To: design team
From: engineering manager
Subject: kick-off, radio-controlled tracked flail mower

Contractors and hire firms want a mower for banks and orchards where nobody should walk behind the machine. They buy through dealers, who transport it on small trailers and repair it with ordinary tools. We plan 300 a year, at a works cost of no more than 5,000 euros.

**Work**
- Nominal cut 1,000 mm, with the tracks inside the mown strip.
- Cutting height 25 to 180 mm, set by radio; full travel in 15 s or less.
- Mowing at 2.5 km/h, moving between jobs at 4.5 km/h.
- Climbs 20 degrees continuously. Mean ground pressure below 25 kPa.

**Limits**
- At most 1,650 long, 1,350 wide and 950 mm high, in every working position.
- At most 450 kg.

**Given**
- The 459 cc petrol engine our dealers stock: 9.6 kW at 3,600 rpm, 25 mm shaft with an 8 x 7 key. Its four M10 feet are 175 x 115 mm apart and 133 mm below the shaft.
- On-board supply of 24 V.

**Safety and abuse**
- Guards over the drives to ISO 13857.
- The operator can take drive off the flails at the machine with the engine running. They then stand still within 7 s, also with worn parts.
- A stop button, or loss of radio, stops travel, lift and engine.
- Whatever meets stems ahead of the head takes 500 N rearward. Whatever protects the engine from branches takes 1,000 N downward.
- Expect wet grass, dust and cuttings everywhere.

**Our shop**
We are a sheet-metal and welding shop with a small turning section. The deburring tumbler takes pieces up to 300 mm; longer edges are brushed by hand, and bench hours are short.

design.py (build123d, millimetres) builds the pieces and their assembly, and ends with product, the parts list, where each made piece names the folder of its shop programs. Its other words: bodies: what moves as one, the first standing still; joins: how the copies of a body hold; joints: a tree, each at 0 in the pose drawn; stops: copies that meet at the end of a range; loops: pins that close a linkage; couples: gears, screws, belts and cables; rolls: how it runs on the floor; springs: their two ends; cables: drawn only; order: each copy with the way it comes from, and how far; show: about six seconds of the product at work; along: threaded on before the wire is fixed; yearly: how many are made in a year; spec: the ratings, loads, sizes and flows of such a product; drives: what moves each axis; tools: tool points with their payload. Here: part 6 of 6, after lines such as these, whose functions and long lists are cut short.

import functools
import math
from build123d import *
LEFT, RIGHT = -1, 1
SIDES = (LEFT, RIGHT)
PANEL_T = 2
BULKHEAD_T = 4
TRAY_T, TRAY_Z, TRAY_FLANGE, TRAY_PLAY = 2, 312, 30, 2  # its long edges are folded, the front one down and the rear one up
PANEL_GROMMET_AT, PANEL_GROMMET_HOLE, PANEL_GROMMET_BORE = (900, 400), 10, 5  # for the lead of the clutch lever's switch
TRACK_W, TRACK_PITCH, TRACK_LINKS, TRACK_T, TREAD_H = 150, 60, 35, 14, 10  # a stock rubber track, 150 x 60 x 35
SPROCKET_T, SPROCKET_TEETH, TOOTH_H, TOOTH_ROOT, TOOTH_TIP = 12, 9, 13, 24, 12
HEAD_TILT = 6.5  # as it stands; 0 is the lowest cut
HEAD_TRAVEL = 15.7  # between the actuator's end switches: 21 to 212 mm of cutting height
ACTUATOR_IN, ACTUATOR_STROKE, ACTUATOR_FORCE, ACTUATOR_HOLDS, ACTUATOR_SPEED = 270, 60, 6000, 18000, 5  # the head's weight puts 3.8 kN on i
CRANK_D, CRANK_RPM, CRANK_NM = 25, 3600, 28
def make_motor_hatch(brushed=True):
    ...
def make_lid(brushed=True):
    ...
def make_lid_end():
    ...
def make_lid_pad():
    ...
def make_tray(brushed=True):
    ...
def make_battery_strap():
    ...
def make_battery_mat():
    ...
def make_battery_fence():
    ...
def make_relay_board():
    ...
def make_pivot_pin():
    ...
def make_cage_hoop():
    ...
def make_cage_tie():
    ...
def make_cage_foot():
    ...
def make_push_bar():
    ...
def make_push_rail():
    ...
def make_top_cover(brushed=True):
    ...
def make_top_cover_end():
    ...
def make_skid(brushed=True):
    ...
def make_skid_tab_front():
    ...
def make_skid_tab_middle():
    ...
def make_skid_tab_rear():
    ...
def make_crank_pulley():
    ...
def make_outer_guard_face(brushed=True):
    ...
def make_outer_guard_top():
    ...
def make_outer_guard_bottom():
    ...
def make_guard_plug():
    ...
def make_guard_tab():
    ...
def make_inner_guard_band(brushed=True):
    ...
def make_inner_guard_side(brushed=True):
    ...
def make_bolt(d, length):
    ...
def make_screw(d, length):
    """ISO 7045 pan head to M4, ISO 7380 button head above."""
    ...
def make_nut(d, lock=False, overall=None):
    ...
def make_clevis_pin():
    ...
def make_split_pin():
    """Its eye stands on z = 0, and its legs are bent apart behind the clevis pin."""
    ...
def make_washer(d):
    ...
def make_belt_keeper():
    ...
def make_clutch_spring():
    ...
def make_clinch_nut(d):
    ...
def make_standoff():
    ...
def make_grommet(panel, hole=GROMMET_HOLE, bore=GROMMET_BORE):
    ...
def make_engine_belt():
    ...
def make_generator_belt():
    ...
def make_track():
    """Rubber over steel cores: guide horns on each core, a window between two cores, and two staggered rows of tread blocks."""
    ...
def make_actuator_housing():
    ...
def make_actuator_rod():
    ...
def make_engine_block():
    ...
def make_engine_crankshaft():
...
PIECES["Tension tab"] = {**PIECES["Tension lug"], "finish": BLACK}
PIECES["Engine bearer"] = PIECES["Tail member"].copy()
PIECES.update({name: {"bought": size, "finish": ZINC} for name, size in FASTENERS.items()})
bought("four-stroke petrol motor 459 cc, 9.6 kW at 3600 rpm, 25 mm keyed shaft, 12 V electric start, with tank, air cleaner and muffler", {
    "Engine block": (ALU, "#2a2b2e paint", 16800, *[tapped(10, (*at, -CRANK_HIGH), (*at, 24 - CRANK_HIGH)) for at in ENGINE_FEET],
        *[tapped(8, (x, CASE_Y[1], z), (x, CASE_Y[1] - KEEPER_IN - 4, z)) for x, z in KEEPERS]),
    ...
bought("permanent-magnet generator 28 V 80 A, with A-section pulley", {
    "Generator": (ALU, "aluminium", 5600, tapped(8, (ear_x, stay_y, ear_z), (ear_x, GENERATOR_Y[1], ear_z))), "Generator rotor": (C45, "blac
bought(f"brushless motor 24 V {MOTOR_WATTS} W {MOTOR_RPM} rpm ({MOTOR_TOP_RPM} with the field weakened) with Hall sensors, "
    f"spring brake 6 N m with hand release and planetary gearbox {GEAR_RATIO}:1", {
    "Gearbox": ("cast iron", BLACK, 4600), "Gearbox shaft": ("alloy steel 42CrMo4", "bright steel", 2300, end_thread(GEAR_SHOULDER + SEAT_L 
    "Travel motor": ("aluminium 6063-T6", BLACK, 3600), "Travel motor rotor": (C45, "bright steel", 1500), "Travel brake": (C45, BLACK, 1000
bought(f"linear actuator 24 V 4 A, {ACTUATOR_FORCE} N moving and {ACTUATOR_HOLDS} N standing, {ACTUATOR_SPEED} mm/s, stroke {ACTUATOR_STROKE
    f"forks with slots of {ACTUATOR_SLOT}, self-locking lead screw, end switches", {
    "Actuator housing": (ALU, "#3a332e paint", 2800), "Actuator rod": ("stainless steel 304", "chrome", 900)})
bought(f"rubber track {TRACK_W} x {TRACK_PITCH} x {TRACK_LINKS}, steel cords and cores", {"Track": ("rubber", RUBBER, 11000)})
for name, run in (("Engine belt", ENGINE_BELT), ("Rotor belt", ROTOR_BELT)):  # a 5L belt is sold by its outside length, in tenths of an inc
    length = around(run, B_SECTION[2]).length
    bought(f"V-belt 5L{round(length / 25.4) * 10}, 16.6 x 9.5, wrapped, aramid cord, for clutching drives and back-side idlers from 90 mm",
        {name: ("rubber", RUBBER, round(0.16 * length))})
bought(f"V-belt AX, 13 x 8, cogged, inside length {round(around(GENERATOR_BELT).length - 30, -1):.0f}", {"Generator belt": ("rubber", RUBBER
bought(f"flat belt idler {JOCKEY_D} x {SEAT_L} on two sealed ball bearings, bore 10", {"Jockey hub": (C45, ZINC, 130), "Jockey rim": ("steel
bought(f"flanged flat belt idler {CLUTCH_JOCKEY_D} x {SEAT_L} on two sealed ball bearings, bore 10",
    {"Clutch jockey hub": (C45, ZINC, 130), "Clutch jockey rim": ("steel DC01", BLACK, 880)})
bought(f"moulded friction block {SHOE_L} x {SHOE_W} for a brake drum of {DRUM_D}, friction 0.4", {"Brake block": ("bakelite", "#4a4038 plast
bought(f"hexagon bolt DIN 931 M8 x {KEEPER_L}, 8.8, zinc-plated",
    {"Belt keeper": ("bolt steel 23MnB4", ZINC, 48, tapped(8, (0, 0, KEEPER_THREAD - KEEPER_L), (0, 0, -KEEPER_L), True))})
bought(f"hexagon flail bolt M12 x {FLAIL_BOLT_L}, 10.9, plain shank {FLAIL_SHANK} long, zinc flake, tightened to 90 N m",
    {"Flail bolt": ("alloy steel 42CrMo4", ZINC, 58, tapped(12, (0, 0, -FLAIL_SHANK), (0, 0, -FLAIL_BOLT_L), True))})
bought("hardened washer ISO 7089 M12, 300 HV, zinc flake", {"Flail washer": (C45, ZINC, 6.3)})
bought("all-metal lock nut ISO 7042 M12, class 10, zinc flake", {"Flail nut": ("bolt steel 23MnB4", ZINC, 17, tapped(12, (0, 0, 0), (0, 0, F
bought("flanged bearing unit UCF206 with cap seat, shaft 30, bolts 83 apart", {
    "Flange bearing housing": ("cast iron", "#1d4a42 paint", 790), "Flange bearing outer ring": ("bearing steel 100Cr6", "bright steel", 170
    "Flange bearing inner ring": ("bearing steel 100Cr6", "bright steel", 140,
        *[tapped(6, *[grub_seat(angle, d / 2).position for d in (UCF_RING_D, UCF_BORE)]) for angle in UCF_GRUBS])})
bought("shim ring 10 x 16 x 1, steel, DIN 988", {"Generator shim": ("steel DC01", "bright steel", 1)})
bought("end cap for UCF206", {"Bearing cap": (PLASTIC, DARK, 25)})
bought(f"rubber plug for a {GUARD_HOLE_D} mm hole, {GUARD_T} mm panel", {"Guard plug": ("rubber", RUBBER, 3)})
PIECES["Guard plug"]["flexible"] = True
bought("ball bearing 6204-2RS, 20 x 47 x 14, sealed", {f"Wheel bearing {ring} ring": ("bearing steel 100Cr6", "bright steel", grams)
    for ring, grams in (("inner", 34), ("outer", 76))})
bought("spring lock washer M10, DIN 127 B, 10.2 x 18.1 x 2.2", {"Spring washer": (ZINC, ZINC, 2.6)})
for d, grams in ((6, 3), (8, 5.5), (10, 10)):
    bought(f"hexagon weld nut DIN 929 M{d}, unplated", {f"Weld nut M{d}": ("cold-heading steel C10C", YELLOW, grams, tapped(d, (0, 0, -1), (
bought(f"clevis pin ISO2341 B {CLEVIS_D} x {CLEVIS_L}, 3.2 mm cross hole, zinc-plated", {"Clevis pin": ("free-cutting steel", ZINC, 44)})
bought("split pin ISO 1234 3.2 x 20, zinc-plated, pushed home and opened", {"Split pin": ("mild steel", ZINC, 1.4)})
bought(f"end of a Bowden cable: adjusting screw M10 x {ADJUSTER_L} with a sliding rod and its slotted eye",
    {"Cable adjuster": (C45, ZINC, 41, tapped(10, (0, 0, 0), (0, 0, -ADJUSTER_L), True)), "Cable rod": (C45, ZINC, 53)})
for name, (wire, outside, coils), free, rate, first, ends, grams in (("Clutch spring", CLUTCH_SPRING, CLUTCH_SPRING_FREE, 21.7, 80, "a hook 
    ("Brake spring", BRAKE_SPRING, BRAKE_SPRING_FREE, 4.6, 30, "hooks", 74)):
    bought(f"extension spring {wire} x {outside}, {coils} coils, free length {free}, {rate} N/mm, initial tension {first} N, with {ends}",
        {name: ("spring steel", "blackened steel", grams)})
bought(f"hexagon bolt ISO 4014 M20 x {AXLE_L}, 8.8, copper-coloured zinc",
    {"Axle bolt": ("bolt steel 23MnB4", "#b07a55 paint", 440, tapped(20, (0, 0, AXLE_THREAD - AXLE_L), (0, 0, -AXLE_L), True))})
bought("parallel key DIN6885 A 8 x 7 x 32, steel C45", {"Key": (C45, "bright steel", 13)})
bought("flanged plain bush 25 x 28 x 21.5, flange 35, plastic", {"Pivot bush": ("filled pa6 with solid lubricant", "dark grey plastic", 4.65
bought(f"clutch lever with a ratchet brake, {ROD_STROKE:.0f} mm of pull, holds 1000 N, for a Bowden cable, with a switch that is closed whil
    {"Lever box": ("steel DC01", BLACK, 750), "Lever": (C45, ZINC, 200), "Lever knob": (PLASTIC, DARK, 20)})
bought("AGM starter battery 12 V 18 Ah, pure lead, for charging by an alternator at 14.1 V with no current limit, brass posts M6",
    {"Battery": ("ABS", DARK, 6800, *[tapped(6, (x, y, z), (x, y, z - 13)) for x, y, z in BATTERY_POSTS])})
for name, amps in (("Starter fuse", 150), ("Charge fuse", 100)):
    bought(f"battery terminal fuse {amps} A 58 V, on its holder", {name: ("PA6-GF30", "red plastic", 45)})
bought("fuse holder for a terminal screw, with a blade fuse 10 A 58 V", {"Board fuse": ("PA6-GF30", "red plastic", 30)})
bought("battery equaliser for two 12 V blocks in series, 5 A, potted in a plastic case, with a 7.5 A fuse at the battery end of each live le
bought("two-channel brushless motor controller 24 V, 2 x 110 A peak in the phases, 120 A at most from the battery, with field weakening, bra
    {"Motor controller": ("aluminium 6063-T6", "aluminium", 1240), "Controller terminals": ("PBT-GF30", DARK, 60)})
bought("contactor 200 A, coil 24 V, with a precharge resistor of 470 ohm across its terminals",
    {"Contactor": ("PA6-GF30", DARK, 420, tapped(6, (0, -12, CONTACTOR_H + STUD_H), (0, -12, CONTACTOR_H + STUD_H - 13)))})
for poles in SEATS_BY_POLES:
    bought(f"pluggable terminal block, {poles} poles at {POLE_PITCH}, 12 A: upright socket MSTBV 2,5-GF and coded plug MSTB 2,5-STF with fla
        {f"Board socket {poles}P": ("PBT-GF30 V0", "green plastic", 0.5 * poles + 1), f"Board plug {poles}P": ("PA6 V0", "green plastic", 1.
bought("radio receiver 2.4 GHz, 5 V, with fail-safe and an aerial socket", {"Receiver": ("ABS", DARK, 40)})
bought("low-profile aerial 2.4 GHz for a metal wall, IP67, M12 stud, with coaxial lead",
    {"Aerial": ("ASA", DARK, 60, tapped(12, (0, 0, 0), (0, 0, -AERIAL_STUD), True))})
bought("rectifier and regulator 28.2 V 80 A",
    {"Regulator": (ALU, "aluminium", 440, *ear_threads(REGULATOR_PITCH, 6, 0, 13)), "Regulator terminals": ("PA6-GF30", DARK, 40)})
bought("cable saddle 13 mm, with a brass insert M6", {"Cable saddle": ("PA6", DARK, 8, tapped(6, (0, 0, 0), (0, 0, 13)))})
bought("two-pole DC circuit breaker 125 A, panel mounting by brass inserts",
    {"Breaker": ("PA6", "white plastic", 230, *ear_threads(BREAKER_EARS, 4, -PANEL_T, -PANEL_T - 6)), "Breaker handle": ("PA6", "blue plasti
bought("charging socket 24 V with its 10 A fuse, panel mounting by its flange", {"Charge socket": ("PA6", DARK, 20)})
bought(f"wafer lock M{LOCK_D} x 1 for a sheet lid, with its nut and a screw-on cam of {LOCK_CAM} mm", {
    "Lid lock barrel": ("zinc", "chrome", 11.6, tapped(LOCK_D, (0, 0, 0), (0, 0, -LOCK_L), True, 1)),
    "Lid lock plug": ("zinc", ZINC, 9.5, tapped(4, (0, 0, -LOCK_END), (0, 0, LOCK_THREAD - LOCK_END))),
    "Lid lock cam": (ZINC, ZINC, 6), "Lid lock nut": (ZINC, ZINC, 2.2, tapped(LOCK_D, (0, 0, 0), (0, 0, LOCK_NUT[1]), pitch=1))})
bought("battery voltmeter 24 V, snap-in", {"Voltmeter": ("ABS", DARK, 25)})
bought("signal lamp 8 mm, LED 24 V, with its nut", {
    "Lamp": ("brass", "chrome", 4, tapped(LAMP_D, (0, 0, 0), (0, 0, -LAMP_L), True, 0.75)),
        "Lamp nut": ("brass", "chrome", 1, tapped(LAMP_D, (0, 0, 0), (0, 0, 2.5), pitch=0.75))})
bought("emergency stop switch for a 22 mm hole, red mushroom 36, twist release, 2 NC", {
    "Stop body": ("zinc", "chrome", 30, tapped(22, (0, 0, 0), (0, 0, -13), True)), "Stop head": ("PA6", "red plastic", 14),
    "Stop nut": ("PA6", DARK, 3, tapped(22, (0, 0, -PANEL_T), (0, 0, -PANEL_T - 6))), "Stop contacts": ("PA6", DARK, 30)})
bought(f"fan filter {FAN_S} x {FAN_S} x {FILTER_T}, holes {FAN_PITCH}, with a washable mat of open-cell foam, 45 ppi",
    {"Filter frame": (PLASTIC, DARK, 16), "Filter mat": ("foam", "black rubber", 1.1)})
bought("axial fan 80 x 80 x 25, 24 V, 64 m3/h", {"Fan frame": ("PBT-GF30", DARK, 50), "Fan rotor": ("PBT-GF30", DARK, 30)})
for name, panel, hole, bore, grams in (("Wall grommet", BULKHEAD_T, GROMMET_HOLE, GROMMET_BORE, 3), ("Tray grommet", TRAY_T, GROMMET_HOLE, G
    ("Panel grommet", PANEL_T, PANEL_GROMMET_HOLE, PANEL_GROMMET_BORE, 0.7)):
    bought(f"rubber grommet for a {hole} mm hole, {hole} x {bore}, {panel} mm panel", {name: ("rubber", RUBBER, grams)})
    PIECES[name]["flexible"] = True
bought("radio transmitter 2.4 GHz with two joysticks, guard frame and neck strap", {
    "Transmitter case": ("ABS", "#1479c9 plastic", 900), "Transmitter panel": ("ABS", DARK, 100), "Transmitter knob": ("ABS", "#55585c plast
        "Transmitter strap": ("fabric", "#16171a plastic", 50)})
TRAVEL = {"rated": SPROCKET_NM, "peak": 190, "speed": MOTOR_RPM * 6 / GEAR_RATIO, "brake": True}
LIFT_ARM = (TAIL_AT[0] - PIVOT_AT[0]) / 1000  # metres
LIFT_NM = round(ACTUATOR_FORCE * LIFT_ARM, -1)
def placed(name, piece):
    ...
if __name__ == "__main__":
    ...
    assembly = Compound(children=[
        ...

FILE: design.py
        *placed("Clutch spring", make_clutch_spring()),  # Clutch spring
        *placed("Engine block", make_engine_block()),  # Engine block
        *placed("Engine valve cover", make_engine_valve_cover()),  # Engine valve cover
        *placed("Engine shroud", make_engine_shroud()),  # Engine shroud
        *placed("Engine tank", make_engine_tank()),  # Engine tank
        *placed("Engine air cleaner", make_engine_air_cleaner()),  # Engine air cleaner
        *placed("Engine muffler", make_engine_muffler()),  # Engine muffler
        *placed("Engine starter", make_engine_starter()),  # Engine starter
        *placed("Engine switch box", make_engine_switch_box()),  # Engine switch box
        *placed("Engine recoil", make_engine_recoil()),  # Engine recoil
        *placed("Engine crankshaft", make_engine_crankshaft()),  # Engine crankshaft
        *placed("Crank pulley", make_crank_pulley()),  # Crank pulley
        *placed("Generator belt", make_generator_belt()),  # Generator belt
        *placed("Engine belt", make_engine_belt()),  # Engine belt
        *placed("Belt keeper", make_belt_keeper()),  # Belt keeper
        *placed("Nut M8", make_nut(8)),  # Nut M8
        *placed("Outer guard bottom", make_outer_guard_bottom()),  # Outer guard bottom

        *placed("Outer guard top", make_outer_guard_top()),  # Outer guard top
        *placed("Outer guard face", make_outer_guard_face()),  # Outer guard face
        *placed("Guard tab", make_guard_tab()),  # Guard tab
        *placed("Guard plug", make_guard_plug()),  # Guard plug
        *placed("Bolt M8x12", make_bolt(8, 12)),  # Bolt M8x12
        *placed("Inner guard side", make_inner_guard_side()),  # Inner guard side
        *placed("Inner guard band", make_inner_guard_band()),  # Inner guard band
        *placed("Top cover", make_top_cover()),  # Top cover
        *placed("Top cover end", make_top_cover_end()),  # Top cover end
        *placed("Screw M6x12", make_screw(6, 12)),  # Screw M6x12
        *placed("Skid", make_skid()),  # Skid
        *placed("Skid tab front", make_skid_tab_front()),  # Skid tab front
        *placed("Skid tab middle", make_skid_tab_middle()),  # Skid tab middle
        *placed("Skid tab rear", make_skid_tab_rear()),  # Skid tab rear
        *placed("Push bar", make_push_bar()),  # Push bar
        *placed("Push rail", make_push_rail()),  # Push rail
        *placed("Bolt M8x45", make_bolt(8, 45)),  # Bolt M8x45
        *placed("Actuator housing", make_actuator_housing()),  # Actuator housing
        *placed("Actuator rod", make_actuator_rod()),  # Actuator rod
        *placed("Clevis pin", make_clevis_pin()),  # Clevis pin
        *placed("Washer M12", make_washer(12)),  # Washer M12
        *placed("Split pin", make_split_pin()),  # Split pin
        *placed("Pivot pin", make_pivot_pin()),  # Pivot pin
        *placed("Bolt M6x16", make_bolt(6, 16)),  # Bolt M6x16
        *placed("Track", make_track()),  # Track
        *placed("Tray", make_tray()),  # Tray
        *placed("Clinch nut M4", make_clinch_nut(4)),  # Clinch nut M4
        *placed("Clinch nut M6", make_clinch_nut(6)),  # Clinch nut M6
        *placed("Standoff M3x10", make_standoff()),  # Standoff M3x10
        *placed("Tray grommet", make_grommet(TRAY_T)),  # Tray grommet
        *placed("Relay board", make_relay_board()),  # Relay board
        *placed("Board socket 2P", make_board_socket(2)),  # Board socket 2P
        *placed("Board socket 3P", make_board_socket(3)),  # Board socket 3P
        *placed("Board plug 2P", make_board_plug(2)),  # Board plug 2P
        *placed("Board plug 3P", make_board_plug(3)),  # Board plug 3P
        *placed("Screw M3x6", make_screw(3, 6)),  # Screw M3x6
        *placed("Motor controller", make_controller()),  # Motor controller
        *placed("Controller terminals", make_controller_terminals()),  # Controller terminals
        *placed("Contactor", make_contactor()),  # Contactor
        *placed("Receiver", make_receiver()),  # Receiver
        *placed("Equaliser", make_equaliser()),  # Equaliser
        *placed("Board fuse", make_terminal_fuse()),  # Board fuse
        *placed("Screw M4x8", make_screw(4, 8)),  # Screw M4x8
        *placed("Battery fence", make_battery_fence()),  # Battery fence
        *placed("Motor hatch", make_motor_hatch()),  # Motor hatch
        *placed("Aerial", make_aerial()),  # Aerial
        *placed("Wall grommet", make_grommet(BULKHEAD_T)),  # Wall grommet
        *placed("Regulator", make_regulator()),  # Regulator
        *placed("Regulator terminals", make_regulator_terminals()),  # Regulator terminals
        *placed("Filter frame", make_filter_frame()),  # Filter frame
        *placed("Filter mat", make_filter_mat()),  # Filter mat
        *placed("Screw M4x45", make_screw(4, 45)),  # Screw M4x45
        *placed("Fan frame", make_fan_frame()),  # Fan frame
        *placed("Fan rotor", make_fan_rotor()),  # Fan rotor
        *placed("Lock nut M4", make_nut(4, lock=True)),  # Lock nut M4
        *placed("Panel grommet", make_grommet(PANEL_T, PANEL_GROMMET_HOLE, PANEL_GROMMET_BORE)),  # Panel grommet
        *placed("Charge socket", make_charge_socket()),  # Charge socket
        *placed("Screw M4x12", make_screw(4, 12)),  # Screw M4x12
        *placed("Breaker", make_breaker()),  # Breaker
        *placed("Breaker handle", make_breaker_handle()),  # Breaker handle
        *placed("Voltmeter", make_voltmeter()),  # Voltmeter
        *placed("Lamp", make_lamp()),  # Lamp
        *placed("Lamp nut", make_lamp_nut()),  # Lamp nut
        *placed("Stop body", make_stop_body()),  # Stop body
        *placed("Stop head", make_stop_head()),  # Stop head
        *placed("Stop nut", make_stop_nut()),  # Stop nut
        *placed("Stop contacts", make_stop_contacts()),  # Stop contacts
        *placed("Battery mat", make_battery_mat()),  # Battery mat
        *placed("Battery", make_battery()),  # Battery
        *placed("Starter fuse", make_terminal_fuse()),  # Starter fuse
        *placed("Charge fuse", make_terminal_fuse()),  # Charge fuse
        *placed("Battery strap", make_battery_strap()),  # Battery strap
        *placed("Lid", make_lid()),  # Lid
        *placed("Lid end", make_lid_end()),  # Lid end
        *placed("Lid pad", make_lid_pad()),  # Lid pad
        *placed("Lid lock barrel", make_lock_barrel()),  # Lid lock barrel
        *placed("Lid lock plug", make_lock_plug()),  # Lid lock plug
        *placed("Lid lock nut", make_lock_nut()),  # Lid lock nut
        *placed("Lid lock cam", make_lock_cam()),  # Lid lock cam
        *placed("Lever box", make_lever_box()),  # Lever box
        *placed("Lever", make_lever()),  # Lever
        *placed("Lever knob", make_lever_knob()),  # Lever knob
        *placed("Bolt M8x25", make_bolt(8, 25)),  # Bolt M8x25
        *placed("Lock nut M8", make_nut(8, lock=True)),  # Lock nut M8
        *placed("Cage hoop", make_cage_hoop()),  # Cage hoop
        *placed("Cage tie", make_cage_tie()),  # Cage tie
        *placed("Cage foot", make_cage_foot()),  # Cage foot
        *placed("Transmitter case", make_transmitter_case()),  # Transmitter case
        *placed("Transmitter panel", make_transmitter_panel()),  # Transmitter panel
        *placed("Transmitter strap", make_transmitter_strap()),  # Transmitter strap
        *placed("Transmitter knob", make_transmitter_knob()),  # Transmitter knob
    ])

product = {
    "name": "Radio-controlled tracked flail mower",
    "yearly": 300,
    "pieces": PIECES,

    "bodies": BODIES,
    "joins": JOINS,
    "joints": JOINTS,
    "loops": [{"between": ["actuator rod", "cradle"], "at": machine.point((TAIL_AT[0], 0, TAIL_AT[1])), "axis": list(out(RIGHT))}],
    "stops": STOPS,
    "couples": COUPLES,
    "springs": SPRINGS,
    "drives": [*[{"joint": f"{SIDE_NAME[s]} sprocket", "by": gear_motors[s][2:4], **TRAVEL} for s in SIDES],
               # The actuator has no brake: its screw locks itself
               {"joint": "cradle", "by": actuator, "rated": LIFT_NM, "peak": LIFT_NM, "speed": round(math.degrees(ACTUATOR_SPEED / LIFT_ARM / 1000), 1), "brake": True},
               {"joint": "crankshaft", "by": [engine_parts[0], engine_parts[-1]], "rated": 25, "peak": CRANK_NM, "speed": CRANK_RPM * 6}],
    "rolls": {"along": list(FRONT), "wheels": []},
    "tools": [{"on": tube, "at": head.point((0, 0, 0)), "payload_kg": 0}],  # the rotor; a mower carries nothing
    # 24 V, 120 A: two batteries in series, two-pole breaker 125 A, contactor, motor controller; 25 mm2.
    #   Each travel motor (42 A rated, 105 A peak) has one lead of three phases, and one for its Hall sensors and brake, from its channel of the controller.
    # 28 V, 80 A: generator, regulator, 100 A fuse on the plus post, batteries; 16 mm2. The fused charging socket and the charge lamp are on the regulator.
    # 24 V, 7.5 A: from a 10 A fuse on the contactor's live terminal, through the relay board's fuse to the lift relays (actuator, 4 A), and to fans,
    #   voltmeter and lamp; back to the controller's minus.
    # 24 V, 1 A: through the stop button's first contact to the contactor's coil and all relay coils. Opened, it drops the contactor, so that
    #   the brakes close, stops the lift and earths the ignition. The second contact goes to the controller's stop input.
    #   The board senses this rail. After a stop, or when the radio is lost, it holds contactor and relays off until the transmitter resets it.
    # 12 V, 100 A: first battery, 150 A fuse on its post, starter, and back by the engine's earth lead; 16 mm2. The start relay pulls the solenoid in;
    #   its coil is fed through the clutch lever's switch, so that the engine starts only with the flails out. The equaliser makes up the first battery's charge.
    # 5 V, 0.1 A: the board's regulator feeds the receiver, whose channels go to the board and to the controller; its aerial is outside the box.
    "cables": CABLES,
    "order": machine.steps,
    "show": [{"move": {"crankshaft": 360, **FLUNG}, "seconds": 1.2},
             {"move": {"crankshaft": 1440, "cradle": -HEAD_TILT}, "seconds": 1.3, "steady": True},
             {"move": {"crankshaft": 3240, "roll": SPROCKET_TEETH * TRACK_PITCH, "left sprocket": 360, "right sprocket": 360}, "seconds": 2, "steady": True},
             {"move": {"crankshaft": 4680, "cradle": HEAD_TRAVEL - HEAD_TILT, "roll": 0, "left sprocket": 0, "right sprocket": 0}, "seconds": 1.8, "steady": True}],
    "spec": {"size": [1450, 1220, 840], "grams": 370000, "volts": 24,
             "loads": [{"on": "Push bar-1", "newtons": 500, "way": list(REAR)}, {"on": ties[0], "newtons": 1000, "way": list(DOWN)},
                 {"joint": "left sprocket", "newton_metres": TRAVEL["peak"]}]},
}
